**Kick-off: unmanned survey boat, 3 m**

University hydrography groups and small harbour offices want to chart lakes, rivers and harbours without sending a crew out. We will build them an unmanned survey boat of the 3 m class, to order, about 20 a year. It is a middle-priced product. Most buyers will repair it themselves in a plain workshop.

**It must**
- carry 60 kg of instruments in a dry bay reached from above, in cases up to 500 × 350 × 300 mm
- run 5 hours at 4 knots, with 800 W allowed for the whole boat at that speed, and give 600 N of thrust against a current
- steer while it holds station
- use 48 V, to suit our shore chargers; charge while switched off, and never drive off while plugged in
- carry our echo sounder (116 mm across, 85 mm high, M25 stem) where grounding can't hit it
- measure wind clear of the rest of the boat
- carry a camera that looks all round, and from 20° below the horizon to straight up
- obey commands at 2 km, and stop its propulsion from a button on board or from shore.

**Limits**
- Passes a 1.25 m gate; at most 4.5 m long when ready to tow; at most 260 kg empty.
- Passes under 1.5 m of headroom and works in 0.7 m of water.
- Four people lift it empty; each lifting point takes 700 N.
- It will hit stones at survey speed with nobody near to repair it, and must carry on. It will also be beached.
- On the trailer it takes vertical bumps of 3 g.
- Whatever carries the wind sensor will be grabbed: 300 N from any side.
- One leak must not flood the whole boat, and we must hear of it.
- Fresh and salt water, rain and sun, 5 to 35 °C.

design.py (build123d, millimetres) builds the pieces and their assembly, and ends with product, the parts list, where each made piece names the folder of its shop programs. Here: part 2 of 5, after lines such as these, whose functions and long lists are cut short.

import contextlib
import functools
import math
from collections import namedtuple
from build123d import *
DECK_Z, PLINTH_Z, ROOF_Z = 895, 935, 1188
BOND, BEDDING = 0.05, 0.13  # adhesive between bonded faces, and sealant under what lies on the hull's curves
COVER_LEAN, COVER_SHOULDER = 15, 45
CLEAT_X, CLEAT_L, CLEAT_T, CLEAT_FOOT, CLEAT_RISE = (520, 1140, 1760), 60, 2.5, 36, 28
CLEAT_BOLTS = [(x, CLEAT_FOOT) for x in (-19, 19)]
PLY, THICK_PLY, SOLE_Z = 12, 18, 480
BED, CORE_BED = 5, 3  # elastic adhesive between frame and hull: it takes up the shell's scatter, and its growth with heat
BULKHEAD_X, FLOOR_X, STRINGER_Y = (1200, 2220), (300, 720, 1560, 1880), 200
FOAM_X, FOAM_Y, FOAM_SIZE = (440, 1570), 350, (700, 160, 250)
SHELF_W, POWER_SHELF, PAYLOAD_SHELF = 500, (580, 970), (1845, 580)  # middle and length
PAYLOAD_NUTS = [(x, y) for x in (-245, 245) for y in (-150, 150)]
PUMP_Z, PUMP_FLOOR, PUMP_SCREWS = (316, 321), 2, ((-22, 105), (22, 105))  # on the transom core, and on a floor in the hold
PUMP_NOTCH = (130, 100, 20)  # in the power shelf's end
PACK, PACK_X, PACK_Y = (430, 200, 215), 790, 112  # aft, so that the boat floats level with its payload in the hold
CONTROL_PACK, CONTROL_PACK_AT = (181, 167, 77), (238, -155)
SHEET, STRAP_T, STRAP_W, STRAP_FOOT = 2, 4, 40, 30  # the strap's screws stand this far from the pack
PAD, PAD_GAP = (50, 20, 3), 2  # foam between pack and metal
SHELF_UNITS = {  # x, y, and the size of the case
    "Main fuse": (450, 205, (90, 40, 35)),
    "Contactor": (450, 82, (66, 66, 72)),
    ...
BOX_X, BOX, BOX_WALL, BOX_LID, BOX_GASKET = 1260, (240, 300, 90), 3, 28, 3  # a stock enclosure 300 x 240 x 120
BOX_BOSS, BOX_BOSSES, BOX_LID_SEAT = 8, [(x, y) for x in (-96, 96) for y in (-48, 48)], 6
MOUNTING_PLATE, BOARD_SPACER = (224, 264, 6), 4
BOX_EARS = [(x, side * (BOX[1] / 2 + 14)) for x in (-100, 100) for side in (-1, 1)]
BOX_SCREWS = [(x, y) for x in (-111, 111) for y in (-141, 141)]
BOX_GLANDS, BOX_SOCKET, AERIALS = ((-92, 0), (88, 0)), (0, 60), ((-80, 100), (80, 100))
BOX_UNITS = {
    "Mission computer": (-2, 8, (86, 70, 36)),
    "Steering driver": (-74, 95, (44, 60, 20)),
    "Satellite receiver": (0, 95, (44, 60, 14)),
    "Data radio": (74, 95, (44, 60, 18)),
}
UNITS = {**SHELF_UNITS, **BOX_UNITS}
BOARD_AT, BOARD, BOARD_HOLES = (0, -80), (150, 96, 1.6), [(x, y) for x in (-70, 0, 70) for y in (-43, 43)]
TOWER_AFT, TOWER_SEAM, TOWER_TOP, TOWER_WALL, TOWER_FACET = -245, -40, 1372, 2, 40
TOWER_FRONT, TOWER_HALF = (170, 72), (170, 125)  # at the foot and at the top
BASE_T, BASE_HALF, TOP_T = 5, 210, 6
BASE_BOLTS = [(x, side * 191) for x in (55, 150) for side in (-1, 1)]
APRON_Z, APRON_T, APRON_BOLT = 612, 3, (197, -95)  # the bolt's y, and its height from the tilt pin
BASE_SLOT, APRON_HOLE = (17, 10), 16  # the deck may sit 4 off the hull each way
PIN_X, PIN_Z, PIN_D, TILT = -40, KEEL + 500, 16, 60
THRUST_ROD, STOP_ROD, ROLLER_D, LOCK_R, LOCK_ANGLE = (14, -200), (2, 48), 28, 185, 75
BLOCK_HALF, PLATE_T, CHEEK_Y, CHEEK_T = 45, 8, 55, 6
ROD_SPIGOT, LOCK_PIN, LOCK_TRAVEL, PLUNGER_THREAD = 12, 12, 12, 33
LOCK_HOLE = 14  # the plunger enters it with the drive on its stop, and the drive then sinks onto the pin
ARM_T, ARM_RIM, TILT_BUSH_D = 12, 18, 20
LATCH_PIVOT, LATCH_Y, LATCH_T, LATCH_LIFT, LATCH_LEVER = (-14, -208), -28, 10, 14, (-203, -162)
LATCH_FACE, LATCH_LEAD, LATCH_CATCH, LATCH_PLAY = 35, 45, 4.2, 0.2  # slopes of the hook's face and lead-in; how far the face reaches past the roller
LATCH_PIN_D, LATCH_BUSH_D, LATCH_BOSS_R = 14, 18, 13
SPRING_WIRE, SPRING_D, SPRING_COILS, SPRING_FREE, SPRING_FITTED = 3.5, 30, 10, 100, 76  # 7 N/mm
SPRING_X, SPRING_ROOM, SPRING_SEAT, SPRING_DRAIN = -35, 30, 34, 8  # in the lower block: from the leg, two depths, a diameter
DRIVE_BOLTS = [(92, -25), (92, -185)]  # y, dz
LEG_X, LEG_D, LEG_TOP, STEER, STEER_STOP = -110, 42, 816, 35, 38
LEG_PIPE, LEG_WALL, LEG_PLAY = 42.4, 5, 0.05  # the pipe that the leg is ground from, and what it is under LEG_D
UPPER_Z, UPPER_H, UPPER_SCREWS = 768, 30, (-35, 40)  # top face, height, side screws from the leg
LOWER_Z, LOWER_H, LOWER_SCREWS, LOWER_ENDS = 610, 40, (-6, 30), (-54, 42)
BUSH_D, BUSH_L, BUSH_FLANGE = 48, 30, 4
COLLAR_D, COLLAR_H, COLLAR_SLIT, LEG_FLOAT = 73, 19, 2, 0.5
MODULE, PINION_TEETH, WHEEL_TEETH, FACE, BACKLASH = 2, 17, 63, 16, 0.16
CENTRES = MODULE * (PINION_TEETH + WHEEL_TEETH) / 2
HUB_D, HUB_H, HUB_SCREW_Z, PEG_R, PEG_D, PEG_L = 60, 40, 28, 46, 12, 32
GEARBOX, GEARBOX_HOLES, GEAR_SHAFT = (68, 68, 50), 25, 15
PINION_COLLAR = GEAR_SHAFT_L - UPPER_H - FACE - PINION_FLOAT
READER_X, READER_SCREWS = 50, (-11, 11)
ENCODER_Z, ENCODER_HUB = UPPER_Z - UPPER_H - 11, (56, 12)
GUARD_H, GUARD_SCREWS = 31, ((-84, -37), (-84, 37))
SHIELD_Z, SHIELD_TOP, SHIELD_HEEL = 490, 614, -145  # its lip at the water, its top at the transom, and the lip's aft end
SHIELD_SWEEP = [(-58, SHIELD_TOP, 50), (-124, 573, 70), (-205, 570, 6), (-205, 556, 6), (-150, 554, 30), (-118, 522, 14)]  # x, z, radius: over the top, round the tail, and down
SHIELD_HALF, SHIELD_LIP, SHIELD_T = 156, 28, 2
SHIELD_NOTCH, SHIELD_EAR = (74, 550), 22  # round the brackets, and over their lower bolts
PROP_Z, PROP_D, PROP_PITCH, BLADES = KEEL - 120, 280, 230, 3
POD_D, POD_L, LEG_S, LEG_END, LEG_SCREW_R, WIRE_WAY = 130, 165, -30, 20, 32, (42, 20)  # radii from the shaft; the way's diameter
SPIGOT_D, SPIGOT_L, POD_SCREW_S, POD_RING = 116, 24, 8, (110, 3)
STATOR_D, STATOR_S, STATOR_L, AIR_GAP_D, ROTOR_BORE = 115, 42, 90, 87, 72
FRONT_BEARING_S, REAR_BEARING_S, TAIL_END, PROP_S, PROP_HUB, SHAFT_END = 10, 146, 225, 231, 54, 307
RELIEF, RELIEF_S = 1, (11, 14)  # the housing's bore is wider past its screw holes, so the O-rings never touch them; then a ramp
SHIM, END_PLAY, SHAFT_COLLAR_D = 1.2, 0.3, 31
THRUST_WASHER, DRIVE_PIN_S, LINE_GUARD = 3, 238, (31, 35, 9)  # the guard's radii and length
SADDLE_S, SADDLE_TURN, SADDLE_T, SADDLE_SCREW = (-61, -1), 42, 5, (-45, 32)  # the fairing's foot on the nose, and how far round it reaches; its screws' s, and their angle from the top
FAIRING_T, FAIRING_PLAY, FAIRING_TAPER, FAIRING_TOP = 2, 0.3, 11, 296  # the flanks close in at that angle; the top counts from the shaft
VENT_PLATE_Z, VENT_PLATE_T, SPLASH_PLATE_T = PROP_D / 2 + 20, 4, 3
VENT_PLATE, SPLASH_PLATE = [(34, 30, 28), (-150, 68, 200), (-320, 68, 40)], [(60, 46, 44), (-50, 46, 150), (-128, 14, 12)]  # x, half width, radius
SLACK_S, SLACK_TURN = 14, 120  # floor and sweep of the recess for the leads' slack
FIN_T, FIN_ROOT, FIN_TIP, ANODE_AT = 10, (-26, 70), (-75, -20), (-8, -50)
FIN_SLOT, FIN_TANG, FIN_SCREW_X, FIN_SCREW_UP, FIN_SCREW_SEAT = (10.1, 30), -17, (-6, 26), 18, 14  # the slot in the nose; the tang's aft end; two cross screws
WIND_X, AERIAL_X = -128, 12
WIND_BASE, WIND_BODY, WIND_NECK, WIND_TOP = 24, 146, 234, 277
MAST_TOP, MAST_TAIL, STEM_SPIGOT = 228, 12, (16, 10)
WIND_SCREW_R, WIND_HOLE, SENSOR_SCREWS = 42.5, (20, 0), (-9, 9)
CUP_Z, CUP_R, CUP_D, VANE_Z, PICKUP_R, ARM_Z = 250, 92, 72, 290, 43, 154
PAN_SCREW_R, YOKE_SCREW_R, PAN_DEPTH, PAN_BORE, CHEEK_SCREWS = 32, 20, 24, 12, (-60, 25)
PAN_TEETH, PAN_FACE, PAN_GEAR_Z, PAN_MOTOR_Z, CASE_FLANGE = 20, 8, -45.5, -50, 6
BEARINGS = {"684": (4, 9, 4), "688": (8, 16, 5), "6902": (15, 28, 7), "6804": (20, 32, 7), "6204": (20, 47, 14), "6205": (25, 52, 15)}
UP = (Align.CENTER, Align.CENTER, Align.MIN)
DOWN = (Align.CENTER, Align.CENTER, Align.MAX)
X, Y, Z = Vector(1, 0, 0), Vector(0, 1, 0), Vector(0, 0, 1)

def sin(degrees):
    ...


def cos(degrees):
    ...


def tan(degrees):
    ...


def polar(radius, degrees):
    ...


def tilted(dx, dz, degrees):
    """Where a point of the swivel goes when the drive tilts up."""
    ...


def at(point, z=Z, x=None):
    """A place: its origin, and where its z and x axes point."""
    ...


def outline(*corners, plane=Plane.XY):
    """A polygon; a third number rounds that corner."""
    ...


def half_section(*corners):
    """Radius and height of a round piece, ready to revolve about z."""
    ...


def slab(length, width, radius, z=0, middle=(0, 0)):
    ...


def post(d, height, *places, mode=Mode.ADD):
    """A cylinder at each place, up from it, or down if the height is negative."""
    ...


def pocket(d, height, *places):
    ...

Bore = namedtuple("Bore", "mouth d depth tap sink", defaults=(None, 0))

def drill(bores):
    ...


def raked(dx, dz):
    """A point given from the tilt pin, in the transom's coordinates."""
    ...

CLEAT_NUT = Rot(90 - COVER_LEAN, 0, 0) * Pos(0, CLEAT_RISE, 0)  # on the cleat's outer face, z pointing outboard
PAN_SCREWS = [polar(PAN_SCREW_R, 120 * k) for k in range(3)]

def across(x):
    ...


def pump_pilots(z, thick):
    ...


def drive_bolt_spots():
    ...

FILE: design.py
def core_outline():
    with BuildSketch() as sketch:
        add(outline((-430, 55, 20), (-400, -315, 30), (-90, -395, 30), (90, -395, 30), (400, -315, 30), (430, 55, 20)))
        for side in (-1, 1):
            add(slab(125, 270, 30, middle=(side * 305, -125)), mode=Mode.SUBTRACT)  # outboard of the stringers
        with Locations(*drive_bolt_spots()):
            Circle(5.5, mode=Mode.SUBTRACT)
        with Locations(*[(side * APRON_BOLT[0], APRON_BOLT[1]) for side in (-1, 1)]):
            Circle(5, mode=Mode.SUBTRACT)
    return sketch.sketch


def make_transom_core():
    with BuildPart() as core:
        extrude(core_outline(), THICK_PLY)
        pump_pilots(PUMP_Z[0] - PIN_Z, THICK_PLY)
    return core.part


def make_transom_bed():
    with BuildPart() as bed:
        extrude(core_outline(), CORE_BED - BOND)
    return bed.part


def make_drive_pad():
    with BuildPart() as pad:
        extrude(slab(300, 270, 20, middle=(0, -105)), THICK_PLY)
        pocket(11, THICK_PLY, *drive_bolt_spots())
    return pad.part


def make_deck_pad():
    """Backing for two pedestal bolts."""
    xs = sorted({x for x, _ in BASE_BOLTS})
    with BuildPart() as pad:
        extrude(slab(xs[1] - xs[0] + 50, 70, 10, middle=(sum(xs) / 2, 0)), THICK_PLY)
        pocket(10, THICK_PLY, *[(x, 0) for x in xs])
    return pad.part


def make_buoyancy_block():
    with BuildPart() as block:
        Box(*FOAM_SIZE, align=UP)
    return block.part


def feet(case):
    """Screw holes of a flanged unit."""
    length, width, _ = case
    return [(end * (length / 2 + 7), y) for end in (-1, 1) for y in ((-width / 2 + 15, width / 2 - 15) if width > 100 else (0,))]


def strap_feet(pack):
    return [(end * (pack[0] / 2 + STRAP_FOOT), 0) for end in (-1, 1)]


def make_power_shelf():
    spots = [(x + u, y + v) for x, y, case in SHELF_UNITS.values() for u, v in feet(case)]
    spots += [(CONTROL_PACK_AT[0] + u, CONTROL_PACK_AT[1] + v) for u, v in strap_feet(CONTROL_PACK)]
    with BuildPart() as shelf:
        extrude(slab(POWER_SHELF[1], SHELF_W, 20), THICK_PLY)
        extrude(slab(*PUMP_NOTCH, middle=(-POWER_SHELF[1] / 2, 0)), THICK_PLY, mode=Mode.SUBTRACT)
        pocket(3.5, THICK_PLY, *[(x - POWER_SHELF[0], y) for x, y in spots])
        for side in (-1, 1):
            pocket(10, THICK_PLY, *[(PACK_X + x - POWER_SHELF[0], side * PACK_Y) for x, _ in strap_feet(PACK)])
            extrude(slab(380, 120, 30, middle=(PACK_X - POWER_SHELF[0], side * (PACK_Y - 10))), THICK_PLY, mode=Mode.SUBTRACT)
            extrude(slab(140, 90, 30, middle=(UNITS["Motor controller"][0] - POWER_SHELF[0], side * (STRINGER_Y - 60))), THICK_PLY, mode=Mode.SUBTRACT)
    return shelf.part


def make_payload_shelf():
    """Instruments are bolted to its four tee nuts, or strapped through its slots."""
    with BuildPart() as shelf:
        extrude(slab(PAYLOAD_SHELF[1], SHELF_W, 20), THICK_PLY)
        pocket(10, THICK_PLY, *PAYLOAD_NUTS)
        with BuildSketch():
            with GridLocations(220, 240, 2, 2):
                SlotOverall(150, 60)
        extrude(amount=THICK_PLY, mode=Mode.SUBTRACT)
    return shelf.part


def make_tray(pack, hole):
    half, t = pack[1] / 2 + PAD_GAP, SHEET
    with BuildPart() as tray:
        channel = [(half + t, 0, 2 * t), (half + t, 35), (half, 35), (half, t, t)]
        extrude(outline(*channel, *[(-c[0], *c[1:]) for c in channel[::-1]], plane=Plane.YZ), pack[0] / 2 + STRAP_FOOT + 20, both=True)
        pocket(hole, t, *strap_feet(pack))
    return tray.part


def make_strap(pack, hole, t, radius):
    half, top, end = pack[0] / 2 + PAD_GAP, pack[2] + PAD_GAP, pack[0] / 2 + STRAP_FOOT + 16
    with BuildPart() as strap:
        hat = [(half, top, radius), (half, 0, radius + t), (end, 0), (end, t), (half + t, t, radius), (half + t, top + t, radius + t)]
        extrude(outline(*hat, *[(-c[0], *c[1:]) for c in hat[::-1]], plane=Plane.XZ), STRAP_W / 2, both=True)
        pocket(hole, t, *strap_feet(pack))
    return strap.part


def make_cover_cleat():
    t, lean, rise = CLEAT_T, COVER_LEAN, CLEAT_RISE + 14
    top = Vector(rise * sin(lean), rise * cos(lean))
    inner = top + Vector(t * cos(lean), -t * sin(lean))
    with BuildPart() as cleat:
        corners = [(0, 0, 2 * t), (CLEAT_FOOT + 12, 0), (CLEAT_FOOT + 12, t), (t / tan(45 - lean / 2), t, t), (inner.X, inner.Y), (top.X, top.Y)]
        extrude(outline(*corners, plane=Plane.YZ), CLEAT_L / 2, both=True)
        pocket(5.5, t, *CLEAT_BOLTS)
        pocket(6.4, -t, CLEAT_NUT)  # for a clinch nut M5
    return cleat.part


BOX_SIDE, BOX_VENT = (at((BOX_SOCKET[0], side * BOX[1] / 2, BOX_SOCKET[1]), side * Y, X) for side in (-1, 1))


def box_room(z):
    """The enclosure's inside, between the columns of its lid's screws."""
    with BuildSketch(Plane.XY.offset(z)) as sketch:
        Rectangle(BOX[0] - 2 * BOX_WALL, BOX[1] - 2 * BOX_WALL)
        with Locations(*BOX_SCREWS):
            Rectangle(14, 14, mode=Mode.SUBTRACT)
        fillet(sketch.vertices(), 4)
    return sketch.sketch


def make_control_box():
    length, width, height = BOX
    with BuildPart() as box:
        extrude(slab(length, width, 8), height)
        for x, y in BOX_EARS:
            extrude(slab(24, 30, 6, middle=(x, y * 0.98)), 5)
        extrude(box_room(BOX_WALL), height, mode=Mode.SUBTRACT)
        post(8, BOX_BOSS, *[(x, y, BOX_WALL) for x, y in BOX_BOSSES])
        pocket(2.4, BOX_BOSS, *[(x, y, BOX_WALL) for x, y in BOX_BOSSES])
        pocket(4, -10, *[(x, y, height) for x, y in BOX_SCREWS])
        pocket(5.5, 5, *BOX_EARS)
        pocket(32.5, BOX_WALL, *BOX_GLANDS)
        pocket(32.5, -BOX_WALL, BOX_SIDE, BOX_VENT)
    return box.part


def make_box_gasket():
    with BuildPart() as gasket:
        extrude(slab(*BOX[:2], 8), BOX_GASKET)
        extrude(box_room(0), BOX_GASKET, mode=Mode.SUBTRACT)
        pocket(5, BOX_GASKET, *BOX_SCREWS)
    return gasket.part


def make_box_lid():
    with BuildPart() as lid:
        extrude(slab(*BOX[:2], 8), BOX_LID)
        fillet(lid.edges().group_by(Axis.Z)[-1], 2)
        extrude(box_room(0), BOX_LID - BOX_WALL, mode=Mode.SUBTRACT)
        pocket(4.5, BOX_LID, *BOX_SCREWS)
        pocket(9, BOX_LID, *[(x, y, BOX_LID_SEAT) for x, y in BOX_SCREWS])
        pocket(16.5, BOX_LID, *AERIALS)
    return lid.part


def make_mounting_plate():
    """Carries the board and the units, which are wired on the bench; it is cut away round the glands, and under board and computer."""
    length, width, thick = MOUNTING_PLATE
    pilots = [(x + u, y + v) for x, y, case in BOX_UNITS.values() for u, v in feet(case)] + [(BOARD_AT[0] + x, BOARD_AT[1] + y) for x, y in BOARD_HOLES]
    with BuildPart() as plate:
        with BuildSketch():
            RectangleRounded(length, width, 12)
            for end in (-1, 1):
                add(slab(96, 52, 12, middle=(end * length / 2, 0)), mode=Mode.SUBTRACT)
            add(slab(150, 62, 12, middle=BOARD_AT), mode=Mode.SUBTRACT)
            add(slab(70, 56, 12, middle=BOX_UNITS["Mission computer"][:2]), mode=Mode.SUBTRACT)
        extrude(amount=thick)
        pocket(2.4, thick, *pilots)
        pocket(3.4, thick, *BOX_BOSSES)
    return plate.part


def make_autopilot_board():
    with BuildPart() as board:
        extrude(slab(BOARD[0], BOARD[1], 3), BOARD[2])
        pocket(3.2, BOARD[2], *BOARD_HOLES)
    return board.part


# ---------------------------------------------------------------- pedestal

TOWER_Z = DECK_Z + BASE_T
TOWER = Pos(0, 0, TOWER_TOP + TOP_T)
WIND = TOWER * Pos(WIND_X, 0, 0)
WIND_SCREWS = [polar(WIND_SCREW_R, 45 + 90 * k) for k in range(4)]


def tower_plan(k, out=0):
    """Corners of the pedestal's eight-sided section at its foot (0) or top (1), grown by out."""
    aft, front, half, facet = TOWER_AFT - out, TOWER_FRONT[k] + out, TOWER_HALF[k] + out, TOWER_FACET + out * 0.586
    side = [(aft, half - facet), (aft + facet, half), (front - facet, half), (front, half - facet)]
    return [(x, -y) for x, y in side] + side[::-1]


def tower_body(inset):
    """The pedestal as a solid, inset square to each of its faces."""
    foot, top = [[Vector(x, y, z) for x, y in tower_plan(k)] for k, z in enumerate((TOWER_Z, TOWER_TOP))]
    with BuildPart() as body:
        with Locations((0, 0, TOWER_Z)):
            Box(800, 800, TOWER_TOP - TOWER_Z, align=UP)
        for k in range(8):
            face = Plane(foot[k], z_dir=(foot[(k + 1) % 8] - foot[k]).cross(top[k] - foot[k]))
            split(bisect_by=face.offset(-inset), keep=Keep.BOTTOM)
        fillet([e for e in body.edges() if e.length > 400], 3 + TOWER_WALL - inset)
    return body.part


def make_cowl(front):
    with BuildPart() as cowl:
        add(tower_body(0))
        add(tower_body(TOWER_WALL), mode=Mode.SUBTRACT)
        split(bisect_by=Plane.YZ.offset(TOWER_SEAM), keep=Keep.TOP if front else Keep.BOTTOM)
    return cowl.part


def make_pedestal_base():
    aft, front, half = TOWER_AFT - 8, TOWER_FRONT[0] + 5, TOWER_HALF[0]
    side = [(aft, half + 8, 10), (-20, half + 8, 20), (15, BASE_HALF, 20), (front, BASE_HALF, 12)]
    window = [(aft + 14, half - 45, 10), (aft + 42, half - 17, 10), (front - 70, half - 17, 10), (front - 25, half - 62, 10)]
    with BuildPart() as base:
        for corners, mode in ((side, Mode.ADD), (window, Mode.SUBTRACT)):
            extrude(outline(*[(x, -y, r) for x, y, r in corners], *corners[::-1]), BASE_T, mode=mode)
        with BuildSketch():  # it slides forward until the aprons lie on the transom
            with Locations(*BASE_BOLTS):
                SlotOverall(*BASE_SLOT)
        extrude(amount=BASE_T, mode=Mode.SUBTRACT)
    return base.part


TOP_BORES = [Bore(Pos(WIND_X + x, y, TOP_T), 4, TOP_T, "through") for x, y in WIND_SCREWS]


def make_pedestal_top():
    with BuildPart() as top:
        extrude(outline(*[(x, y, 8) for x, y in tower_plan(1, 4)]), TOP_T)
        pocket(16.5, TOP_T, (AERIAL_X, 0), (WIND_X + WIND_HOLE[0], WIND_HOLE[1]))
        drill(TOP_BORES)
    return top.part


def angle(y, t, radius, reach, end):
    """Section of a bracket on the transom: a leaf that runs aft from y, and a flange that runs outboard to end."""
    return outline((0, y, radius + t), (0, end), (-t, end), (-t, y + t, radius), (-reach, y + t), (-reach, y))


def make_apron(side):
    """A side of the pedestal below the deck, in the transom's coordinates."""
    y, t = TOWER_HALF[0] - APRON_T, APRON_T
    aft, top, low = TOWER_AFT - PIN_X, DECK_Z - PIN_Z, APRON_Z - PIN_Z
    corners = [raked(aft, top), raked(aft, low), raked(20, low), (-12, low + 12), (0, low + 12), (0, 8), (-15, 8), (-15, 16), raked(26, top)]
    with BuildPart() as apron:
        extrude(angle(y, t, 4, 260, APRON_BOLT[0] + 18), 250, both=True)
        extrude(outline(*corners, plane=Plane.XZ), 300, both=True, mode=Mode.INTERSECT)
        pocket(APRON_HOLE, t, at((0, *APRON_BOLT), -X))
        if side < 0:
            mirror(about=Plane.XZ, mode=Mode.REPLACE)
    return apron.part


GUARD_L = 225
GUARD_SECTION = [(-7, -14), (7, -14), (7, 10), (APRON_T / 2 + BOND, 10), (APRON_T / 2 + BOND, 0), (-APRON_T / 2 - BOND, 0), (-APRON_T / 2 - BOND, 10), (-7, 10)]


def make_apron_guard():
    with BuildPart() as guard:
        extrude(outline(*GUARD_SECTION, plane=Plane.YZ), GUARD_L)
    return guard.part


# ---------------------------------------------------------------- tilt and steering

LOCK = tilted(0, -LOCK_R, LOCK_ANGLE)
RODS = [THRUST_ROD, STOP_ROD]
CHEEK_OUT = CHEEK_Y + CHEEK_T


def on_cheek(side, dx, dz):
    x, z = raked(dx, dz)
    return at((x, side * CHEEK_OUT, z), side * Y)


def cheek_bores(side):
    return [Bore(on_cheek(side, *spot), d, CHEEK_T, sink=d + 1) for spot, d in (((0, 0), PIN_D), *((rod, ROD_SPIGOT) for rod in RODS))]


def make_transom_bracket(side):
    free = -CHEEK_T - 9 - 4  # the cheek's front edge, clear of the bend
    leaf = [(*raked(-16, 68), 15), (*raked(-26, 12), 20), (*raked(-26, -120), 40), (*raked(-8, -220), 15)]
    with BuildPart() as bracket:
        extrude(angle(CHEEK_Y, CHEEK_T, 9, 200, DRIVE_BOLTS[0][0] + 24), 250, both=True)
        extrude(outline((0, 12), (free, 12), (free, 68, 8), *leaf, (free, -220), (0, -220), plane=Plane.XZ), 200, both=True, mode=Mode.INTERSECT)
        pocket(11, CHEEK_T, *[at((0, y, dz), -X) for y, dz in DRIVE_BOLTS])
        if side < 0:
            mirror(about=Plane.XZ, mode=Mode.REPLACE)
        drill(cheek_bores(side))
    return bracket.part


SHIELD_BOLTS = [(side * DRIVE_BOLTS[1][0], DRIVE_BOLTS[1][1]) for side in (-1, 1)]


def make_spray_shield():
    """Keeps the stern wave from swivel and latch: a cheek each side sweeps up to the transom, with a flat lip at the water.

    In the transom's coordinates. Its web lies on the brackets' flanges, under their lower bolts; it is open aft, for the drive to tilt.
    """
    t, half, face = SHIELD_T, SHIELD_HALF, -CHEEK_T
    bend, ears = face - 2 * t, SHIELD_BOLTS[0][1] + SHIELD_EAR
    heel, low = raked(SHIELD_HEEL - PIN_X, SHIELD_Z - PIN_Z)
    foot, top, toe = low + 7 * t, SHIELD_TOP - PIN_Z, bend - 4 * t
    swept = [(*raked(x - PIN_X, z - PIN_Z), radius) for x, z, radius in SHIELD_SWEEP]
    notch_y, notch_z = SHIELD_NOTCH[0], SHIELD_NOTCH[1] - PIN_Z
    web = [(0, foot), (half - 2 * t, foot), (half - 2 * t, top), (half - 20, top, 10), (half - 40, ears, 10), (notch_y, ears, 6), (notch_y, notch_z, 12), (0, notch_z)]
    corner = [(face, half - 10), (face, half, 2 * t), (toe, half), (toe, half - t), (face - t, half - t, t), (face - t, half - 10)]
    lip = [(half - t, foot), (half - t, low, 2 * t), (half + SHIELD_LIP, low), (half + SHIELD_LIP, low + t), (half, low + t, t), (half, foot)]
    with BuildPart() as shield:
        extrude(outline(*web, plane=across(face)), t, dir=-X)
        extrude(outline(*corner, plane=Plane.XY.offset(foot)), top - foot, dir=Z)
        extrude(outline((toe, foot), (toe, top), *swept, (heel, foot), plane=Plane.XZ.offset(-half)), t, dir=-Y)
        extrude(outline(*lip, plane=across(heel)), toe - heel, dir=X)
        fillet(shield.edges().filter_by(Axis.Z).group_by(Axis.Y)[-1], 8)
        pocket(11, t, at((face, *SHIELD_BOLTS[1]), -X))
        mirror(about=Plane.XZ)
    return shield.part


ARM_BORES = [Bore(Pos(0, 0, ARM_T), PIN_D, ARM_T, sink=PIN_D + 1), Bore(Pos(*THRUST_ROD, ARM_T), 8.5, ARM_T), Bore(Pos(*LOCK, ARM_T), 20, ARM_T, "through")]


def make_lock_arm():
    """Carries the plunger that holds the raised drive; the tilt pin and the thrust rod's screw tie it to the bracket.

    The raised drive asks 110 N m: for each g, 600 N of the plunger's pin and 550 N, which is 15 MPa, of the screw.
    """
    rim, (x, z), (rod_x, rod_z) = ARM_RIM, LOCK, THRUST_ROD
    waist = (-2 * rim, -2 * rim - 2, 20)  # clear of the steering wheel
    foot = [(rod_x - 20, rod_z - 14, 12), (rod_x + 13, rod_z - 14, 12)]
    with BuildPart() as arm:
        extrude(outline((rim, rim, 14), (-rim, rim, 14), waist, (x - rim, z + rim, 14), (x - rim, z - rim, 14), *foot), ARM_T)
        extrude(outline((-3, z - 14, 12), (x + 15, z - 14, 10), (2, rod_z + 5, 10)), ARM_T, mode=Mode.SUBTRACT)
        drill(ARM_BORES)
    return arm.part


ROD_END = CHEEK_OUT - 0.5
ROD_BORES = [Bore(at((0, 0, end * ROD_END), end * Z), 8, 20, "blind") for end in (-1, 1)]


def make_tie_rod():
    """Its shoulders space the two brackets and its spigots line them up; the swivel meets one at each end of its tilt."""
    r, spigot_r = PIN_D / 2, ROD_SPIGOT / 2 - 0.02
    end = [(r, CHEEK_Y), (spigot_r, CHEEK_Y), (spigot_r, ROD_END - 0.5), (spigot_r - 0.5, ROD_END), (0, ROD_END)]
    with BuildPart() as rod:
        revolve(half_section(*end, *[(radius, -z) for radius, z in end[::-1]]))
        drill(ROD_BORES)
    return rod.part


ROD_GRIP = 2 * CHEEK_OUT + ARM_T + 0.3


def make_tilt_pin():
    """Head on z = 0, shank down; the groove takes a circlip DIN 471 16 x 1."""
    r, groove, end = PIN_D / 2 - 0.03, -ROD_GRIP, -ROD_GRIP - 5
    with BuildPart() as pin:
        revolve(half_section((0, 5), (10, 5), (11, 4), (11, 0), (r, 0), (r, groove), (7.6, groove), (7.6, groove - 1.1), (r, groove - 1.1), (r, end + 1), (r - 1, end), (0, end)))
    return pin.part


def make_bush(bore, d, length, flange_d, flange):
    """Flange on z = 0, sleeve down."""
    r, inner = d / 2 + 0.02, bore / 2
    with BuildPart() as bush:
        revolve(half_section((inner + 0.5, flange), (flange_d / 2, flange), (flange_d / 2, 0), (r, 0), (r, 0.5 - length), (r - 0.5, -length), (inner, -length), (inner, flange - 0.5)))
    return bush.part


def make_tilt_bush():
    return make_bush(PIN_D + 0.1, TILT_BUSH_D, PLATE_T, ROLLER_D, CHEEK_Y - BLOCK_HALF - PLATE_T - 0.2)


def make_leg_bush():
    return make_bush(LEG_D + 0.15, BUSH_D, BUSH_L - 1, 58, BUSH_FLANGE)


ROLLER_END = BLOCK_HALF + PLATE_T


def make_latch_roller():
    """Turns on the thrust rod, on two tilt bushes. The swivel plates push on it ahead, and the latch pulls on it astern."""
    r, bore = ROLLER_D / 2, TILT_BUSH_D / 2
    end = [(r, ROLLER_END - 0.3), (r - 0.3, ROLLER_END), (bore + 0.3, ROLLER_END), (bore, ROLLER_END - 0.3), (bore, BLOCK_HALF - 1), (bore - 1, BLOCK_HALF - 1)]
    with BuildPart() as roller:
        revolve(half_section(*end, *[(radius, -z) for radius, z in end[::-1]]))
    return roller.part


LATCH_BORES = [Bore(Pos(*LATCH_PIVOT, LATCH_T), LATCH_BUSH_D, LATCH_T)]
SPRING_FOOT = Vector(LEG_X + SPRING_X, LATCH_Y, LOWER_Z - SPRING_SEAT)


def hook(stock=0):
    """The corners of the latch's face and lead-in: throat, tip and nose."""
    touch = Vector(THRUST_ROD) + polar(ROLLER_D / 2 + LATCH_PLAY, LATCH_FACE)
    tip = touch + polar(LATCH_CATCH, LATCH_FACE - 90)
    return [(p.X, p.Y - stock) for p in (touch + polar(9, LATCH_FACE + 90), tip, tip + polar(17, LATCH_LEAD))]


def make_reverse_latch(stock=0):
    """Holds the drive down astern, and lets it kick up on a strike; stock is what the laser leaves on the hook for the mill.

    The spring's 170 N and the drive's weight keep it down up to 300 N m, 430 with friction; going astern asks 220, and the leg yields at 950.
    Thrust ahead drives the lead-in over the roller, so it sets itself again. The lever opens it by hand, with 90 to 150 N.
    """
    (x, z), r, (throat, tip, nose) = LATCH_PIVOT, LATCH_BOSS_R, hook(stock)
    block_x, block_z = LEG_X + LOWER_ENDS[1] - PIN_X, LOWER_Z - PIN_Z
    seat_x, seat_z = SPRING_FOOT.X - PIN_X, SPRING_FOOT.Z + SPRING_FITTED - PIN_Z

    def when_open(dx, dz, *radius):
        """The corner that comes to (dx, dz) when the latch is open."""
        u, v = tilted(dx - x, dz - z, LATCH_LIFT)
        return x + u, z + v, *radius

    jaw = [(nose[0], nose[1] + 14 + stock, 8), nose, (*tip, 2.5), (*throat, 10), (x + r, throat[1], 10)]
    heel = [(x + r, z - 20, 10), (block_x, z - 20, 1), (block_x, z - 13), (x - r, z - 11)]  # it rests on the lower block's front
    belly = [(x - r, z + 1, 10), when_open(x - r, block_z + 3, 3), when_open(block_x - 14, block_z, 5), when_open(block_x - 24, block_z, 5)]  # it stops on the block's top
    tongue = [(seat_x + u, seat_z - v) for u, v in ((20, 0), (10, 0), (8, 7), (-8, 7), (-10, 0), (-20, 0))]
    lever = [*((LATCH_LEVER[0], LATCH_LEVER[1] + up, 4) for up in (0, 10)), (seat_x, seat_z + 16, 60)]
    with BuildPart() as latch:
        extrude(outline(*jaw, *heel, *belly, *tongue, *lever), LATCH_T, dir=Z)
        drill(LATCH_BORES)
    return latch.part


LATCH_SHOULDER = LATCH_Y + LATCH_T / 2 + LATCH_PLAY


def make_latch_pin():
    """Its spigots stand in the two swivel plates."""
    spigot_r, r, half, end = ROD_SPIGOT / 2 - 0.02, LATCH_PIN_D / 2 - 0.03, BLOCK_HALF - 0.1, ROLLER_END - 0.5
    spigot_end = [(spigot_r, half), (spigot_r, end - 0.5), (spigot_r - 0.5, end), (0, end)]
    with BuildPart() as pin:
        revolve(half_section((r, -half), (r, LATCH_SHOULDER), (11, LATCH_SHOULDER), (11, half), *spigot_end, *[(radius, -z) for radius, z in spigot_end[::-1]]))
    return pin.part


def make_latch_bush():
    """Its flange spaces the latch from the swivel plate."""
    return make_bush(LATCH_PIN_D + 0.1, LATCH_BUSH_D, LATCH_T, 24, BLOCK_HALF + LATCH_Y - LATCH_T / 2 - LATCH_PLAY)


def make_latch_spring():
    return make_ring(SPRING_D - 2 * SPRING_WIRE, SPRING_D, SPRING_FITTED)


BLOCK_SCREWS = [(LEG_X + x - PIN_X, z - height / 2 - PIN_Z) for z, height, xs in ((UPPER_Z, UPPER_H, UPPER_SCREWS), (LOWER_Z, LOWER_H, LOWER_SCREWS)) for x in xs]


def swivel_bores(side):
    def mouth(dx, dz):
        return Pos(dx, dz, PLATE_T) if side < 0 else at((dx, dz, 0), -Z)

    lock = [Bore(mouth(*tilted(*LOCK, -TILT)), LOCK_HOLE, PLATE_T)] * (side < 0)
    pins = [Bore(mouth(0, 0), TILT_BUSH_D, PLATE_T), Bore(mouth(*LATCH_PIVOT), ROD_SPIGOT, PLATE_T)]
    return [*pins, *(Bore(mouth(*spot), 9, PLATE_T, sink=18) for spot in BLOCK_SCREWS), *lock]


def make_swivel_plate(side):
    rod = Vector(*tilted(*STOP_ROD, -TILT))
    out = rod.normalized()
    face = [out * reach + Vector(-out.Y, out.X) * PIN_D / 2 for reach in (22, rod.length + 10)]  # the horn that meets the stop rod
    back, top, low, rest = LEG_X - PIN_X - 50, UPPER_Z - PIN_Z, LOWER_Z - LOWER_H - PIN_Z, THRUST_ROD[0] - ROLLER_D / 2
    corners = [(24, 22, 16), (-6, 22, 8), (face[0].X, face[0].Y, 4), (face[1].X, face[1].Y, 4), (face[1].X - 14, face[1].Y - 13, 6), (-34, -8, 6), (-19, -8, 4), (-19, top, 4)]
    corners += [(back, top, 5), (back, -110, 30), (back + 6, low, 8), (rest, low, 8), (rest, -170, 20), (27, -145, 20)]
    with BuildPart() as plate:
        extrude(outline(*corners), PLATE_T)
        extrude(outline((-92, -85, 12), (-90, -158, 12), (-16, -158, 12), (-8, -85, 12)), PLATE_T, mode=Mode.SUBTRACT)
        drill(swivel_bores(side))
    return plate.part


def side_bores(xs, height):
    return [Bore(at((x, side * BLOCK_HALF, -height / 2), side * Y), 8, 14, "blind") for x in xs for side in (-1, 1)]


GEARBOX_SCREWS = [(-CENTRES + x, y) for x in (-GEARBOX_HOLES, GEARBOX_HOLES) for y in (-GEARBOX_HOLES, GEARBOX_HOLES)]
READER_BORES = [Bore(at((READER_X, y, -UPPER_H), -Z), 3, 8, "blind") for y in READER_SCREWS]
UPPER_BORES = side_bores(UPPER_SCREWS, UPPER_H) + READER_BORES + [Bore(Pos(*spot, 0), 4, 11, "blind") for spot in GUARD_SCREWS]


def make_upper_block():
    """Carries the upper leg bush and the steering motor; origin on top, on the steering axis."""
    aft, front = -CENTRES - GEARBOX[0] / 2 - 1, READER_X + 8
    with BuildPart() as block:
        extrude(slab(front - aft, 2 * BLOCK_HALF, 8, middle=((aft + front) / 2, 0)), -UPPER_H)
        pocket(BUSH_D, -UPPER_H)
        pocket(BEARINGS["6902"][1] - 0.01, -BEARINGS["6902"][2], (-CENTRES, 0))
        pocket(22, -UPPER_H, (-CENTRES, 0))
        pocket(6.6, -UPPER_H, *GEARBOX_SCREWS)
        pocket(11, -7, *GEARBOX_SCREWS)
        pocket(PEG_D - 0.03, -PEG_L / 2, (PEG_R, 0))
        pocket(PEG_D - 0.25, -PEG_L / 2 - 2, (PEG_R, 0))
        drill(UPPER_BORES)
    return block.part


def spring_room():
    """The corner that is cut from the lower block for the latch's spring."""
    r = SPRING_D / 2 + 1
    return slab(4 * r, 4 * r, r, middle=(SPRING_X - r, LATCH_Y - r))


def make_lower_block():
    aft, front = LOWER_ENDS
    with BuildPart() as block:
        extrude(slab(front - aft, 2 * BLOCK_HALF, 4, middle=((aft + front) / 2, 0)), -LOWER_H)
        pocket(BUSH_D, -LOWER_H)
        extrude(spring_room(), -SPRING_ROOM, mode=Mode.SUBTRACT)
        pocket(SPRING_D + 0.5, -SPRING_SEAT, (SPRING_X, LATCH_Y))
        pocket(SPRING_DRAIN, -LOWER_H, (SPRING_X, LATCH_Y))
        drill(side_bores(LOWER_SCREWS, LOWER_H))
    return block.part

def spur(teeth):
    """Involute teeth of 20 degrees, one of them on the x axis, with the root that a hob leaves."""
    pitch = MODULE * teeth / 2
    base, tip, depth, nose = pitch * cos(20), pitch + MODULE, 1.25 * MODULE, 0.38 * MODULE
    half = (math.pi * MODULE - BACKLASH) / 4  # of the tooth, on the pitch line
    corner = half + (depth - nose) * tan(20) + nose / cos(20)  # middle of the hob's rounded corner

    def cut(u, v, normal):
        """The point that the hob's edge at (u, v) leaves, where its normal has that slope."""
        roll = math.degrees((v - u * normal) / pitch)
        return Vector(pitch + u, u * normal).rotate(Axis.Z, roll)

    root = [cut(nose - depth - nose * cos(a), corner - nose * sin(a), tan(a)) for a in (0, 25, 45, 58, 65, 70)]
    radii = [root[-1].length + (tip - root[-1].length) * (k / 6) ** 1.5 for k in range(1, 7)]
    involute = [math.degrees(math.sqrt((r / base) ** 2 - 1) - math.acos(base / r)) for r in (pitch, *radii)]
    flank = [Vector(*polar(r, math.degrees(half / pitch) + involute[0] - turn)) for r, turn in zip(radii, involute[1:])]
    side = root + flank
    with BuildSketch() as gear:
        with BuildLine():
            for k in range(teeth):
                rising = [Vector(p.X, -p.Y).rotate(Axis.Z, 360 * k / teeth) for p in side]
                falling = [p.rotate(Axis.Z, 360 * k / teeth) for p in side[::-1]]
                Spline(rising)
                RadiusArc(rising[-1], falling[0], -tip)
                Spline(falling)
                Line(falling[-1], rising[0].rotate(Axis.Z, 360 / teeth))
        make_face()
    return gear.sketch


WHEEL_BORES = [Bore(at((0, side * HUB_D / 2, HUB_SCREW_Z), side * Y), 8, (HUB_D - LEG_D) / 2 + 1, "through") for side in (-1, 1)]


def make_steering_wheel():
    with BuildPart() as wheel:
        extrude(spur(WHEEL_TEETH), FACE)
        post(HUB_D, HUB_H)
        chamfer(wheel.edges().group_by(Axis.Z)[-1], 1)
        pocket(LEG_D, HUB_H)
        chamfer(wheel.edges(Select.LAST).filter_by(GeomType.CIRCLE).sort_by(Axis.Z)[0], 0.5)
        with BuildSketch():  # the peg meets this slot's ends
            SlotArc(CenterArc((0, 0), PEG_R, -STEER_STOP + 0.6, 2 * STEER_STOP - 1.2, mode=Mode.PRIVATE), PEG_D + 1)
        extrude(amount=FACE, mode=Mode.SUBTRACT)
        drill(WHEEL_BORES)
    return wheel.part


KEY, KEY_TOP = 5, GEAR_SHAFT / 2 + 2.3  # parallel key DIN 6885


def make_pinion():
    """Teeth on z = 0; the collar under them stands on the bearing's inner ring."""
    with BuildPart() as pinion:
        extrude(spur(PINION_TEETH), FACE)
        post(24, -PINION_COLLAR + 0.5)
        post(19, -PINION_COLLAR)
        pocket(GEAR_SHAFT + 0.02, FACE + PINION_COLLAR, (0, 0, -PINION_COLLAR))
        with Locations((0, 0, -PINION_COLLAR)):
            Box(KEY_TOP, KEY, FACE + PINION_COLLAR, align=(Align.MIN, Align.CENTER, Align.MIN), mode=Mode.SUBTRACT)
    return pinion.part


def make_gear_guard():
    """A hood over the pinion and its mesh."""
    with BuildPart() as guard:
        extrude(slab(74, 2 * BLOCK_HALF - 2, 8, middle=(-72, 0)), GUARD_H)
        fillet(guard.edges().group_by(Axis.Z)[-1], 2)
        pocket(MODULE * (WHEEL_TEETH + 2) + 4, GUARD_H - 3)
        extrude(slab(60, 58, 10, middle=(4 - CENTRES, 0)), GUARD_H - 3, mode=Mode.SUBTRACT)
        pocket(4.5, GUARD_H, *GUARD_SCREWS)
    return guard.part


LEG_Z = PROP_Z + LEG_END
WHEEL_Z = UPPER_Z + BUSH_FLANGE
LEG_BORE, LEG_L, LEG_R = LEG_PIPE - 2 * LEG_WALL, LEG_TOP - LEG_Z, (LEG_D - LEG_PLAY) / 2
LEG_SKIN = [(LEG_R - 0.25, 0), (LEG_R, 2), (LEG_R, LEG_L - 2), (LEG_R - 0.25, LEG_L)]
ENCODER_SCREW = at((0, ENCODER_HUB[0] / 2, -ENCODER_HUB[1] / 2), Y)
LEG_BORES = [Bore(at((0, side * LEG_D / 2, z - LEG_Z), side * Y), 8.1, LEG_WALL + 1) for z in (PROP_Z + LEG_SCREW_R, WHEEL_Z + HUB_SCREW_Z) for side in (-1, 1)]
LEG_BORES += [Bore(at((-LEG_D / 2, 0, WIRE_WAY[0] - LEG_END), -X), WIRE_WAY[1], 10), Bore(at((0, LEG_D / 2, ENCODER_Z + ENCODER_SCREW.position.Z - LEG_Z), Y), 5.1, LEG_WALL)]


def make_leg():
    """Ground to size from end to end, with a lead-in at each."""
    with BuildPart() as leg:
        revolve(half_section((LEG_BORE / 2, 0), *LEG_SKIN, (LEG_BORE / 2, LEG_L)))
        drill(LEG_BORES)
    return leg.part


FAIRING_R = LEG_D / 2 + FAIRING_PLAY


def foil(out=0):
    """The inside of the fairing, grown by out: round about the leg, with flat flanks that close to a seam aft."""
    r, seam = FAIRING_R + out, FAIRING_PLAY
    shoulder = Vector(polar(r, 90 + FAIRING_TAPER))
    tail = shoulder + polar((FAIRING_R * cos(FAIRING_TAPER) - seam) / sin(FAIRING_TAPER) + out / 4, 180 + FAIRING_TAPER)
    with BuildSketch() as sketch:
        with BuildLine():
            ThreePointArc((shoulder.X, -shoulder.Y), (r, 0), shoulder)
            Polyline(shoulder, tail, (tail.X, -tail.Y), (shoulder.X, -shoulder.Y))
        make_face()
    return sketch.sketch


COLLAR_Z = LOWER_Z - LOWER_H - BUSH_FLANGE - LEG_FLOAT - COLLAR_H


def saddle_screws(radius):
    """In the pod's coordinates."""
    s, turn = SADDLE_SCREW
    return [at((*polar(radius, side * turn), s), (*polar(1, side * turn), 0)) for side in (-1, 1)]


def fairing_walls():
    """The fairing's inner faces: its nose and both flanks, coped to the foot."""
    with BuildPart() as room:
        extrude(foil(), FAIRING_TOP, dir=Z)
        Cylinder(POD_R + SADDLE_T, 400, rotation=(0, 90, 0), mode=Mode.SUBTRACT)
    return [face for face in room.faces() if face.bounding_box().size.Z > 100 and face.bounding_box().size.Y > FAIRING_T]


def make_leg_fairing():
    """Sheet rolled round the leg and welded down its trailing edge; origin on the propeller shaft's axis."""
    with BuildPart() as fairing:
        for wall in fairing_walls():
            thicken(wall, FAIRING_T)
    return fairing.part


def foot_bores():
    return [Bore(place, 5.5, SADDLE_T + 1, sink=11.7) for place in saddle_screws(POD_R + SADDLE_T)]


def make_fairing_foot():
    """In the pod's coordinates. It is screwed to the nose alone, so the motor housing comes off under the fairing."""
    front, aft = SADDLE_S
    with BuildPart() as nose:
        revolve(half_section((0, front), (POD_R, front), (POD_R, aft), (0, aft)).rotate(Axis.Z, -SADDLE_TURN), revolution_arc=2 * SADDLE_TURN)
        pocket(2 * FAIRING_R, -2 * SADDLE_T, NOSE_SOCKET * Pos(0, 0, 1))
    with BuildPart() as foot:
        thicken(nose.faces().filter_by(GeomType.CYLINDER).sort_by(SortBy.AREA)[-1], SADDLE_T)
        drill(foot_bores())
    return foot.part


def make_leg_plate(side, thick, hole):
    with BuildPart() as plate:
        extrude(outline(*side, *[(x, -y, r) for x, y, r in side[::-1]]), thick, dir=Z)
        extrude(hole, thick, dir=Z, mode=Mode.SUBTRACT)
    return plate.part


def make_ventilation_plate():
    """Slid over the fairing and welded; it keeps air from the propeller."""
    return make_leg_plate(VENT_PLATE, VENT_PLATE_T, foil(FAIRING_T + BOND))


def make_splash_plate():
    """Caps the fairing, and turns back the water that climbs the leg."""
    with BuildSketch() as hole:
        Circle(FAIRING_R)
    return make_leg_plate(SPLASH_PLATE, SPLASH_PLATE_T, hole.sketch)


# ---------------------------------------------------------------- pod; z is s, x points up

POD = at((LEG_X + LEG_S, 0, PROP_Z), -X, Z)
POD_R, SPIGOT_R, RING_R = POD_D / 2, SPIGOT_D / 2 - 0.03, SPIGOT_D / 2 - 0.8 * POD_RING[1]
LAND_R = SPIGOT_R + RELIEF  # under the screws
JOURNAL_R, REAR_JOURNAL_R = 10.005, 12.505  # k6, for bearings of bore 20 and 25
RING_S = (15, 19)  # the O-ring's groove, from the housing's end
NOSE_S = (2 * LEG_S - 2, 2 * LEG_S - 55)  # where the dome starts, and its tip


def round_pod(s, radius):
    return [at((*polar(radius, 45 + 90 * k), s), (*polar(1, 45 + 90 * k), 0)) for k in range(4)]


def pod_screws():
    return [place for s in (POD_SCREW_S, POD_L - POD_SCREW_S) for place in round_pod(s, POD_R - 0.5)]


def spigot(end, way):
    """Outline of a cap's spigot with its O-ring groove, from the housing's end inward."""
    points = [(LAND_R, 0), (LAND_R, RELIEF_S[0] - 0.5), (SPIGOT_R, RELIEF_S[1] - 0.5), (SPIGOT_R, RING_S[0]), (RING_R, RING_S[0]), (RING_R, RING_S[1]), (SPIGOT_R, RING_S[1]), (SPIGOT_R, SPIGOT_L - 2), (SPIGOT_R - 1, SPIGOT_L)]
    return [(r, end + way * s) for r, s in points]


NOSE_TAPS = [Bore(place, 5, 12, "blind") for place in round_pod(POD_SCREW_S, LAND_R)] + [Bore(place, 5, 14, "blind") for place in saddle_screws(POD_R)]
LEG_SCREWS = [at((LEG_SCREW_R, side * 35, LEG_S), side * Y) for side in (-1, 1)]
NOSE_SOCKET = at((POD_R, 0, LEG_S), X)
FIN_SCREWS = [at((FIN_SCREW_UP - POD_R, FIN_SCREW_SEAT, LEG_S - x), Y) for x in FIN_SCREW_X]
FIN_TAPS = [Bore(place * Pos(0, 0, -FIN_SCREW_SEAT - FIN_SLOT[0] / 2), 6, 13, "blind") for place in FIN_SCREWS]
FIN_SLOT_FACE = Plane((-POD_R, 0, 0), x_dir=Z, z_dir=-X)


def fin_slot():
    """Seen from below, with x along s; it runs out through the dome."""
    front, aft = NOSE_S[1] - FIN_SLOT[0], LEG_S - FIN_TANG + FIN_SLOT[0] / 2 + 0.5
    with BuildSketch() as sketch:
        with Locations(((front + aft) / 2, 0)):
            SlotOverall(aft - front, FIN_SLOT[0])
    return sketch.sketch


def slack_recess():
    with BuildSketch(Plane.XY.offset(SLACK_S)) as sketch:
        SlotArc(CenterArc((0, 0), WIRE_WAY[0], 0, SLACK_TURN, mode=Mode.PRIVATE), WIRE_WAY[1] + 0.5)
    return sketch.sketch


def make_pod_nose():
    dome, tip = NOSE_S
    seat_r, floor = BEARINGS["6204"][1] / 2 + 0.012, FRONT_BEARING_S - SHIM  # the front bearing slides in, and takes the thrust ahead on a shim
    with BuildPart() as nose:
        with BuildSketch(Plane.XZ):
            with BuildLine():
                Polyline((POD_R, dome), (POD_R, 0), *spigot(0, 1), (seat_r + 0.5, SPIGOT_L), (seat_r, SPIGOT_L - 0.5), (seat_r, floor), (19, floor), (19, 4), (0, 4), (0, tip), (POD_R + tip - dome, tip))
                RadiusArc((POD_R + tip - dome, tip), (POD_R, dome), tip - dome)
            make_face()
        revolve()
        pocket(LEG_D + 0.1, LEG_END - POD_R, NOSE_SOCKET)
        pocket(WIRE_WAY[1], LEG_S - SPIGOT_L, (WIRE_WAY[0], 0, SPIGOT_L))
        extrude(slack_recess(), SPIGOT_L - SLACK_S, dir=Z, mode=Mode.SUBTRACT)
        pocket(12, 30, *LEG_SCREWS)
        with Locations(*LEG_SCREWS):
            Cone(0, 6, 3.6, align=DOWN, mode=Mode.SUBTRACT)
        pocket(8, -17, *LEG_SCREWS)
        extrude(FIN_SLOT_FACE * fin_slot(), FIN_SLOT[1], dir=X, mode=Mode.SUBTRACT)
        pocket(11, POD_R, *FIN_SCREWS)
        pocket(6.6, -FIN_SCREW_SEAT, *FIN_SCREWS)
        drill(NOSE_TAPS + FIN_TAPS)
    return nose.part


BUSH_S, POTTING_S = SLACK_S - 32, (-6, 8)
POD_WIRES = [(d, *polar(4.5, 45 + 90 * k)) for k, d in enumerate((6, 6, 6, 4))]  # three phases; Hall sensors and thermistor


def wire_way(u, v):
    """A lead's corners from the top of the leg into the pod, where it curls round the bearing: slack to draw the nose off."""
    radius, lying = WIRE_WAY[0], SLACK_S + 8
    curl = [(radius - 1.5, 0, LEG_S), *[(radius, SLACK_TURN * k / 3, lying) for k in range(4)]]
    return strand([(LEG_X, 0, LEG_TOP), *[(POD * Pos(*polar(r, turn), s)).position for r, turn, s in curl]], u, v)[:-1]


HOUSING_BORES = [Bore(place * Pos(0, 0, 0.5), 5.5, 9, sink=12.3) for place in pod_screws()]


def make_pod_housing():
    r, bore, shoulder, rear = SPIGOT_D / 2, STATOR_D / 2 + 0.03, STATOR_S + STATOR_L, POD_L - SPIGOT_L - 1
    mouth = [(r, RELIEF_S[1]), (r + RELIEF, RELIEF_S[0]), (r + RELIEF, 0.5), (r + RELIEF + 0.5, 0)]
    inside = [*[(radius, POD_L - s) for radius, s in mouth[::-1]], (r, rear), (bore - 1.7, rear), (bore - 1.7, shoulder), (bore, shoulder), (bore, SPIGOT_L + 2), (r, SPIGOT_L + 1), *mouth]
    with BuildPart() as housing:
        revolve(half_section((POD_R, 0), (POD_R, POD_L), *inside))
        drill(HOUSING_BORES)
    return housing.part


TAIL_TAPS = [Bore(place, 5, 12, "blind") for place in round_pod(POD_L - POD_SCREW_S, LAND_R)]
SEAL_S = TAIL_END - 16


def make_pod_tail():
    """It slides off the rear bearing, whose thrust astern its shoulder takes. Two shaft seals 20 x 35 x 7 sit in the end; a lip over the propeller's hub keeps line from them."""
    guard_in, guard_out, guard_end = *LINE_GUARD[:2], TAIL_END + LINE_GUARD[2]
    front, seat_r, back = POD_L - SPIGOT_L, BEARINGS["6205"][1] / 2 + 0.012, REAR_BEARING_S + BEARINGS["6205"][2] + END_PLAY
    inside = [(18, TAIL_END), (17.5, TAIL_END - 1), (17.5, SEAL_S), (16, SEAL_S), (16, back + 6), (23, back + 6), (23, back), (seat_r, back), (seat_r, front + 0.5), (seat_r + 0.5, front)]
    with BuildPart() as tail:
        revolve(half_section(*spigot(POD_L, -1)[::-1], (POD_R, POD_L), (POD_R, POD_L + 16, 40), (guard_out, guard_end), (guard_in, guard_end), (guard_in, TAIL_END), *inside))
        drill(TAIL_TAPS)
    return tail.part


THREAD_S, TRACK_S, SHAFT_COLLAR_S = PROP_S + PROP_HUB - 1, REAR_BEARING_S + BEARINGS["6205"][2], STATOR_S + STATOR_L + 5
SHAFT_BORES = [Bore(at((8, 0, DRIVE_PIN_S), X), 5, 16)]


GROUND = [(2 * JOURNAL_R, FRONT_BEARING_S, FRONT_BEARING_S + BEARINGS["6204"][2]), (2 * REAR_JOURNAL_R, REAR_BEARING_S, TRACK_S), (20, TRACK_S, PROP_S - THRUST_WASHER)]  # diameter, from, to


def make_propeller_shaft(stock=0):
    """The rear bearing passes clear over the seals' track, and the collar leaves room behind it for a puller; the end has a thread M12.

    Journals and track are ground.
    """
    r, rear, track, front, shoulder = JOURNAL_R + stock, REAR_JOURNAL_R + stock, 10 + stock, GROUND[0][2], GROUND[2][2]
    steps = [(JOURNAL_R - 0.8, FRONT_BEARING_S), (r, FRONT_BEARING_S + 0.8 + stock), (r, front), (12, front), (12.525, front + 1), (12.525, SHAFT_COLLAR_S)]
    steps += [(SHAFT_COLLAR_D / 2, SHAFT_COLLAR_S), (SHAFT_COLLAR_D / 2, REAR_BEARING_S), (rear, REAR_BEARING_S), (rear, TRACK_S - 0.8 - stock), (REAR_JOURNAL_R - 0.8, TRACK_S)]
    steps += [(track, TRACK_S), (track, shoulder - 2 - 4 * stock), (9.5, shoulder), (8, shoulder), (8, THREAD_S), (4.7, THREAD_S), (4.7, THREAD_S + 3), (6, THREAD_S + 3), (6, SHAFT_END - 1.2), (4.8, SHAFT_END)]
    with BuildPart() as shaft:
        revolve(half_section((0, FRONT_BEARING_S), *steps, (0, SHAFT_END)))
        drill(SHAFT_BORES)
    return shaft.part


def make_rotor_hub():
    """Shrunk on the shaft, 0.05 tight, against its collar."""
    r, front, back = ROTOR_BORE / 2 - 0.02, STATOR_S - 2, STATOR_S + STATOR_L + 2
    with BuildPart() as hub:
        revolve(half_section((13, front), (r - 0.5, front), (r, front + 0.5), (r, back), (r + 2, back), (r + 2, back + 3), (13, back + 3), (12.5, back + 2.5), (12.5, front + 0.5)))
    return hub.part


def make_propeller():
    """Right-handed; its front face lies on z = 0."""
    stations = [(22, 42, 14), (45, 62, 12), (70, 80, 9.5), (95, 84, 7), (118, 68, 5), (132, 44, 3.6), (PROP_D / 2 - 0.3, 18, 2.8)]  # radius, chord, thickness
    edge = 0.6  # half the thickness of the edges
    with BuildPart() as blade:
        for radius, chord, thick in stations:
            with BuildSketch(Plane.YZ.offset(radius)):
                with BuildLine():
                    pitch = math.degrees(math.atan(PROP_PITCH / (2 * math.pi * radius)))
                    spots = [(-chord / 2, edge), (0, 0.7 * thick), (chord / 2, edge), (chord / 2, -edge), (0, -0.3 * thick), (-chord / 2, -edge)]
                    spots = [Vector(u, -v).rotate(Axis.Z, pitch) + (0, PROP_HUB / 2 + radius / 20) for u, v in spots]
                    Spline(spots[:3])
                    Line(spots[2:4])
                    Spline(spots[3:])
                    Line(spots[5], spots[0])
                make_face()
        loft()
    with BuildPart() as propeller:
        revolve(half_section((0, 0), (30, 0), (30, PROP_HUB - 14, 40), (24, PROP_HUB), (0, PROP_HUB)))
        with PolarLocations(0, BLADES):
            add(blade.part)
        pocket(16.3, PROP_HUB)
        Box(41, 5.3, DRIVE_PIN_S - PROP_S + 3, align=UP, mode=Mode.SUBTRACT)  # slot for the drive pin
    return propeller.part


FIN_BORES = [Bore(Pos(*ANODE_AT, FIN_T), 8, FIN_T, "through")]  # this thread, the anode's seat and the tang stay bare, so the anode is in contact with the pod
FIN_BORES += [Bore(Pos(x, FIN_SCREW_UP, FIN_T), 6.6, FIN_T) for x in FIN_SCREW_X]


def make_pod_fin():
    """Origin under the nose, on the steering axis; x forward, y up. Its tang stands on the floor of the nose's slot, so a bent fin is changed.

    A strike of 540 N at its tip puts 2.3 kN, which is 57 MPa in double shear, on each of the two screws.
    """
    (aft, front), tip, top = FIN_ROOT, POD_R - PROP_Z, FIN_SLOT[1]
    with BuildPart() as fin:
        extrude(outline((front, top, 10), (FIN_TANG, top, 2), (FIN_TANG, -1, 3), (aft, -1, 2), (FIN_TIP[0], tip, 6), (FIN_TIP[1], tip, 25), (front, 0, 20)), FIN_T)
        drill(FIN_BORES)
    return fin.part


# ---------------------------------------------------------------- wind sensor

SENSOR_BORES = [Bore(Pos(0, y, WIND_BASE), 2.3, 10) for y in SENSOR_SCREWS]
WIND_BASE_BORES = [*(Bore(Pos(x, y, WIND_BASE), 4.5, WIND_BASE) for x, y in WIND_SCREWS), Bore(Pos(*WIND_HOLE, WIND_BASE), 10, WIND_BASE), *SENSOR_BORES]


def make_wind_base():
    with BuildPart() as base:
        revolve(half_section((0, 0), (59, 0), (59, WIND_BASE, 8), (0, WIND_BASE)))
        drill(WIND_BASE_BORES)
    return base.part


WIND_GLAND = at((37.5, 0, 82), X)
WIND_BODY_BORES = [*(Bore(Pos(x, y, WIND_BASE + 8), 4.5, 8) for x, y in WIND_SCREWS), Bore(WIND_GLAND, 16, 10, "through")]


def make_wind_body():
    low, roof = WIND_BASE, WIND_BODY - 20
    with BuildPart() as body:
        revolve(half_section((30, low), (48, low), (48, low + 8), (37.5, low + 8), (37.5, WIND_BODY, 8), (12.5, WIND_BODY), (12, WIND_BODY - 0.5), (12, roof), (30, roof)))
        drill(WIND_BODY_BORES)
    return body.part


# Cups and vane run on miniature bearings with shields and light oil, about 0.05 N mm each at most, and start at 0.8 m/s.
# No ring is pressed: they are set in retaining compound, so that none is pinched.
MAST_FOOT, CUP_BEARINGS = WIND_BODY - 20, (WIND_NECK, WIND_NECK + 21)
VANE_BEARINGS = (MAST_FOOT - MAST_TAIL, MAST_TOP - STEM_SPIGOT[1] - BEARINGS["684"][2])
SPINDLE, SPINDLE_D = (WIND_BASE + 10, VANE_Z + 6), BEARINGS["684"][0]
CUP_TURNS, CUP_HUB_D = (40, 160, 280), 20


def make_wind_mast():
    """Two bearings 684 carry the vane's spindle; the lower one sits in a tail, clear of the length that is pressed into the body."""
    _, d, width = BEARINGS["684"]
    (low, high), seat_r, socket_r = VANE_BEARINGS, d / 2 + 0.012, STEM_SPIGOT[0] / 2
    outside = [(7.5, low), (8, low + 0.5), (8, MAST_FOOT), (11.5, MAST_FOOT), (12.03, MAST_FOOT + 1), (12.03, WIND_BODY), (16, WIND_BODY), (16, MAST_TOP - 0.5), (15.5, MAST_TOP)]
    inside = [(socket_r + 0.3, MAST_TOP), (socket_r, MAST_TOP - 0.3), (socket_r, high + width), (seat_r, high + width), (seat_r, high), (4, high), (4, low + width), (seat_r, low + width), (seat_r, low + 0.3), (seat_r + 0.3, low)]
    with BuildPart() as mast:
        revolve(half_section(*outside, *inside))
    return mast.part


def make_wind_stem():
    """Stands in the mast's top. The cups' two bearings 688 sit on it, and the vane's spindle passes through it."""
    bore, _, width = BEARINGS["688"]
    r, spigot_r, hole_r = bore / 2 - 0.012, STEM_SPIGOT[0] / 2 - 0.02, SPINDLE_D / 2 + 0.5
    low, top = MAST_TOP - STEM_SPIGOT[1] + 0.5, CUP_BEARINGS[1] + width + 2
    outside = [(spigot_r - 0.5, low), (spigot_r, low + 0.5), (spigot_r, MAST_TOP), (12, MAST_TOP), (12, MAST_TOP + 3), (5, MAST_TOP + 3), (5, WIND_NECK), (r, WIND_NECK), (r, top - 0.5), (r - 0.5, top)]
    with BuildPart() as stem_piece:
        revolve(half_section((hole_r, low), *outside, (hole_r, top)))
    return stem_piece.part


def make_cup_hub():
    """Takes two bearings 688; origin as for the cups."""
    low, high = (z - CUP_Z for z in CUP_BEARINGS)
    _, d, width = BEARINGS["688"]
    r, seat_r, top = CUP_HUB_D / 2, d / 2 + 0.012, high + width + 1
    with BuildPart() as hub:
        inside = [(seat_r + 0.4, top), (seat_r, top - 0.4), (seat_r, high), (7, high), (7, low + width), (seat_r, low + width), (seat_r, low - 0.6), (seat_r + 0.4, low - 1)]
        revolve(half_section((r - 0.4, low - 1), (r, low - 0.6), (r, top), *inside))
    return hub.part


def make_wind_cups():
    """Origin on the axis, level with the arms. A skirt over the mast and a collar under the vane's skirt keep spray from the bearings."""
    low, high = (z - CUP_Z for z in CUP_BEARINGS)
    with BuildPart() as cup:
        with Locations((CUP_R, 0, 0)):
            Sphere(CUP_D / 2, rotation=(0, 0, 45))
            split(bisect_by=Plane.XZ.offset(-4), keep=Keep.TOP)
        with Locations((17, 0, 0)):
            Box(CUP_R - 30, 8, 9, align=(Align.MIN, Align.CENTER, Align.CENTER))
        post(11, 9, (PICKUP_R, 0, -4.5))
        with Locations((CUP_R, 0, 0)):
            Sphere(CUP_D / 2 - 2.2, rotation=(0, 0, 45), mode=Mode.SUBTRACT)
        pocket(6.1, 3, (PICKUP_R, 0, -4.5))  # for a magnet
    with BuildPart() as cups:
        skirt, collar = MAST_TOP - CUP_Z - 6, WIND_TOP - CUP_Z - 5
        revolve(half_section((0, low - 2), (17.5, low - 2), (17.5, skirt), (21, skirt), (21, high + 10, 2), (13, high + 10), (13, collar), (0, collar)))
        with PolarLocations(0, len(CUP_TURNS), CUP_TURNS[0]):
            add(cup.part)
        pocket(CUP_HUB_D + 0.15, collar - skirt, (0, 0, skirt))
    return cups.part


def make_wind_vane():
    """Origin on the axis, just under the boom."""
    low = WIND_TOP - VANE_Z
    with BuildPart() as vane:
        revolve(half_section((0, 15), (13, 15, 8), (13, low + 2), (20, low - 4), (20, low - 10), (18, low - 10), (18, low - 5), (11.5, low + 0.5), (4, low + 0.5), (4, low), (0, low)))
        extrude(outline((-4, 4), (-42, 94, 10), (-117, 94, 8), (-117, 56, 12), (-70, 4, 10), plane=Plane.XZ), 1.2, both=True)
        post(12, 140, at((-40, 0, 7), X))
        with Locations(at((100, 0, 7), X)):
            Cone(10, 2, 42, align=UP)  # the nose balances the fin
        pocket(SPINDLE_D + 0.1, SPINDLE[1] - WIND_TOP, (0, 0, low))
    return vane.part


def make_pickup_arm():
    with BuildPart() as arm:
        post(42, 22)
        extrude(slab(70, 22, 10, middle=(47, 0)), 22)
        pocket(32.1, 22)
        pocket(12.1, 22, (PICKUP_R, 0))
        pocket(14, 22, (68, 0))  # drain, and a lashing for the lead
    return arm.part


# ---------------------------------------------------------------- camera

PAN_BORES = [Bore(Pos(x, y, 6), 5, 6, "through") for x, y in PAN_SCREWS]
PAN_BEARINGS, PAN_CENTRES = (-1, -PAN_DEPTH), MODULE * PAN_TEETH
PINION_TURN = -90 + 180 / PAN_TEETH  # a gap of the pinion faces a tooth of the gear
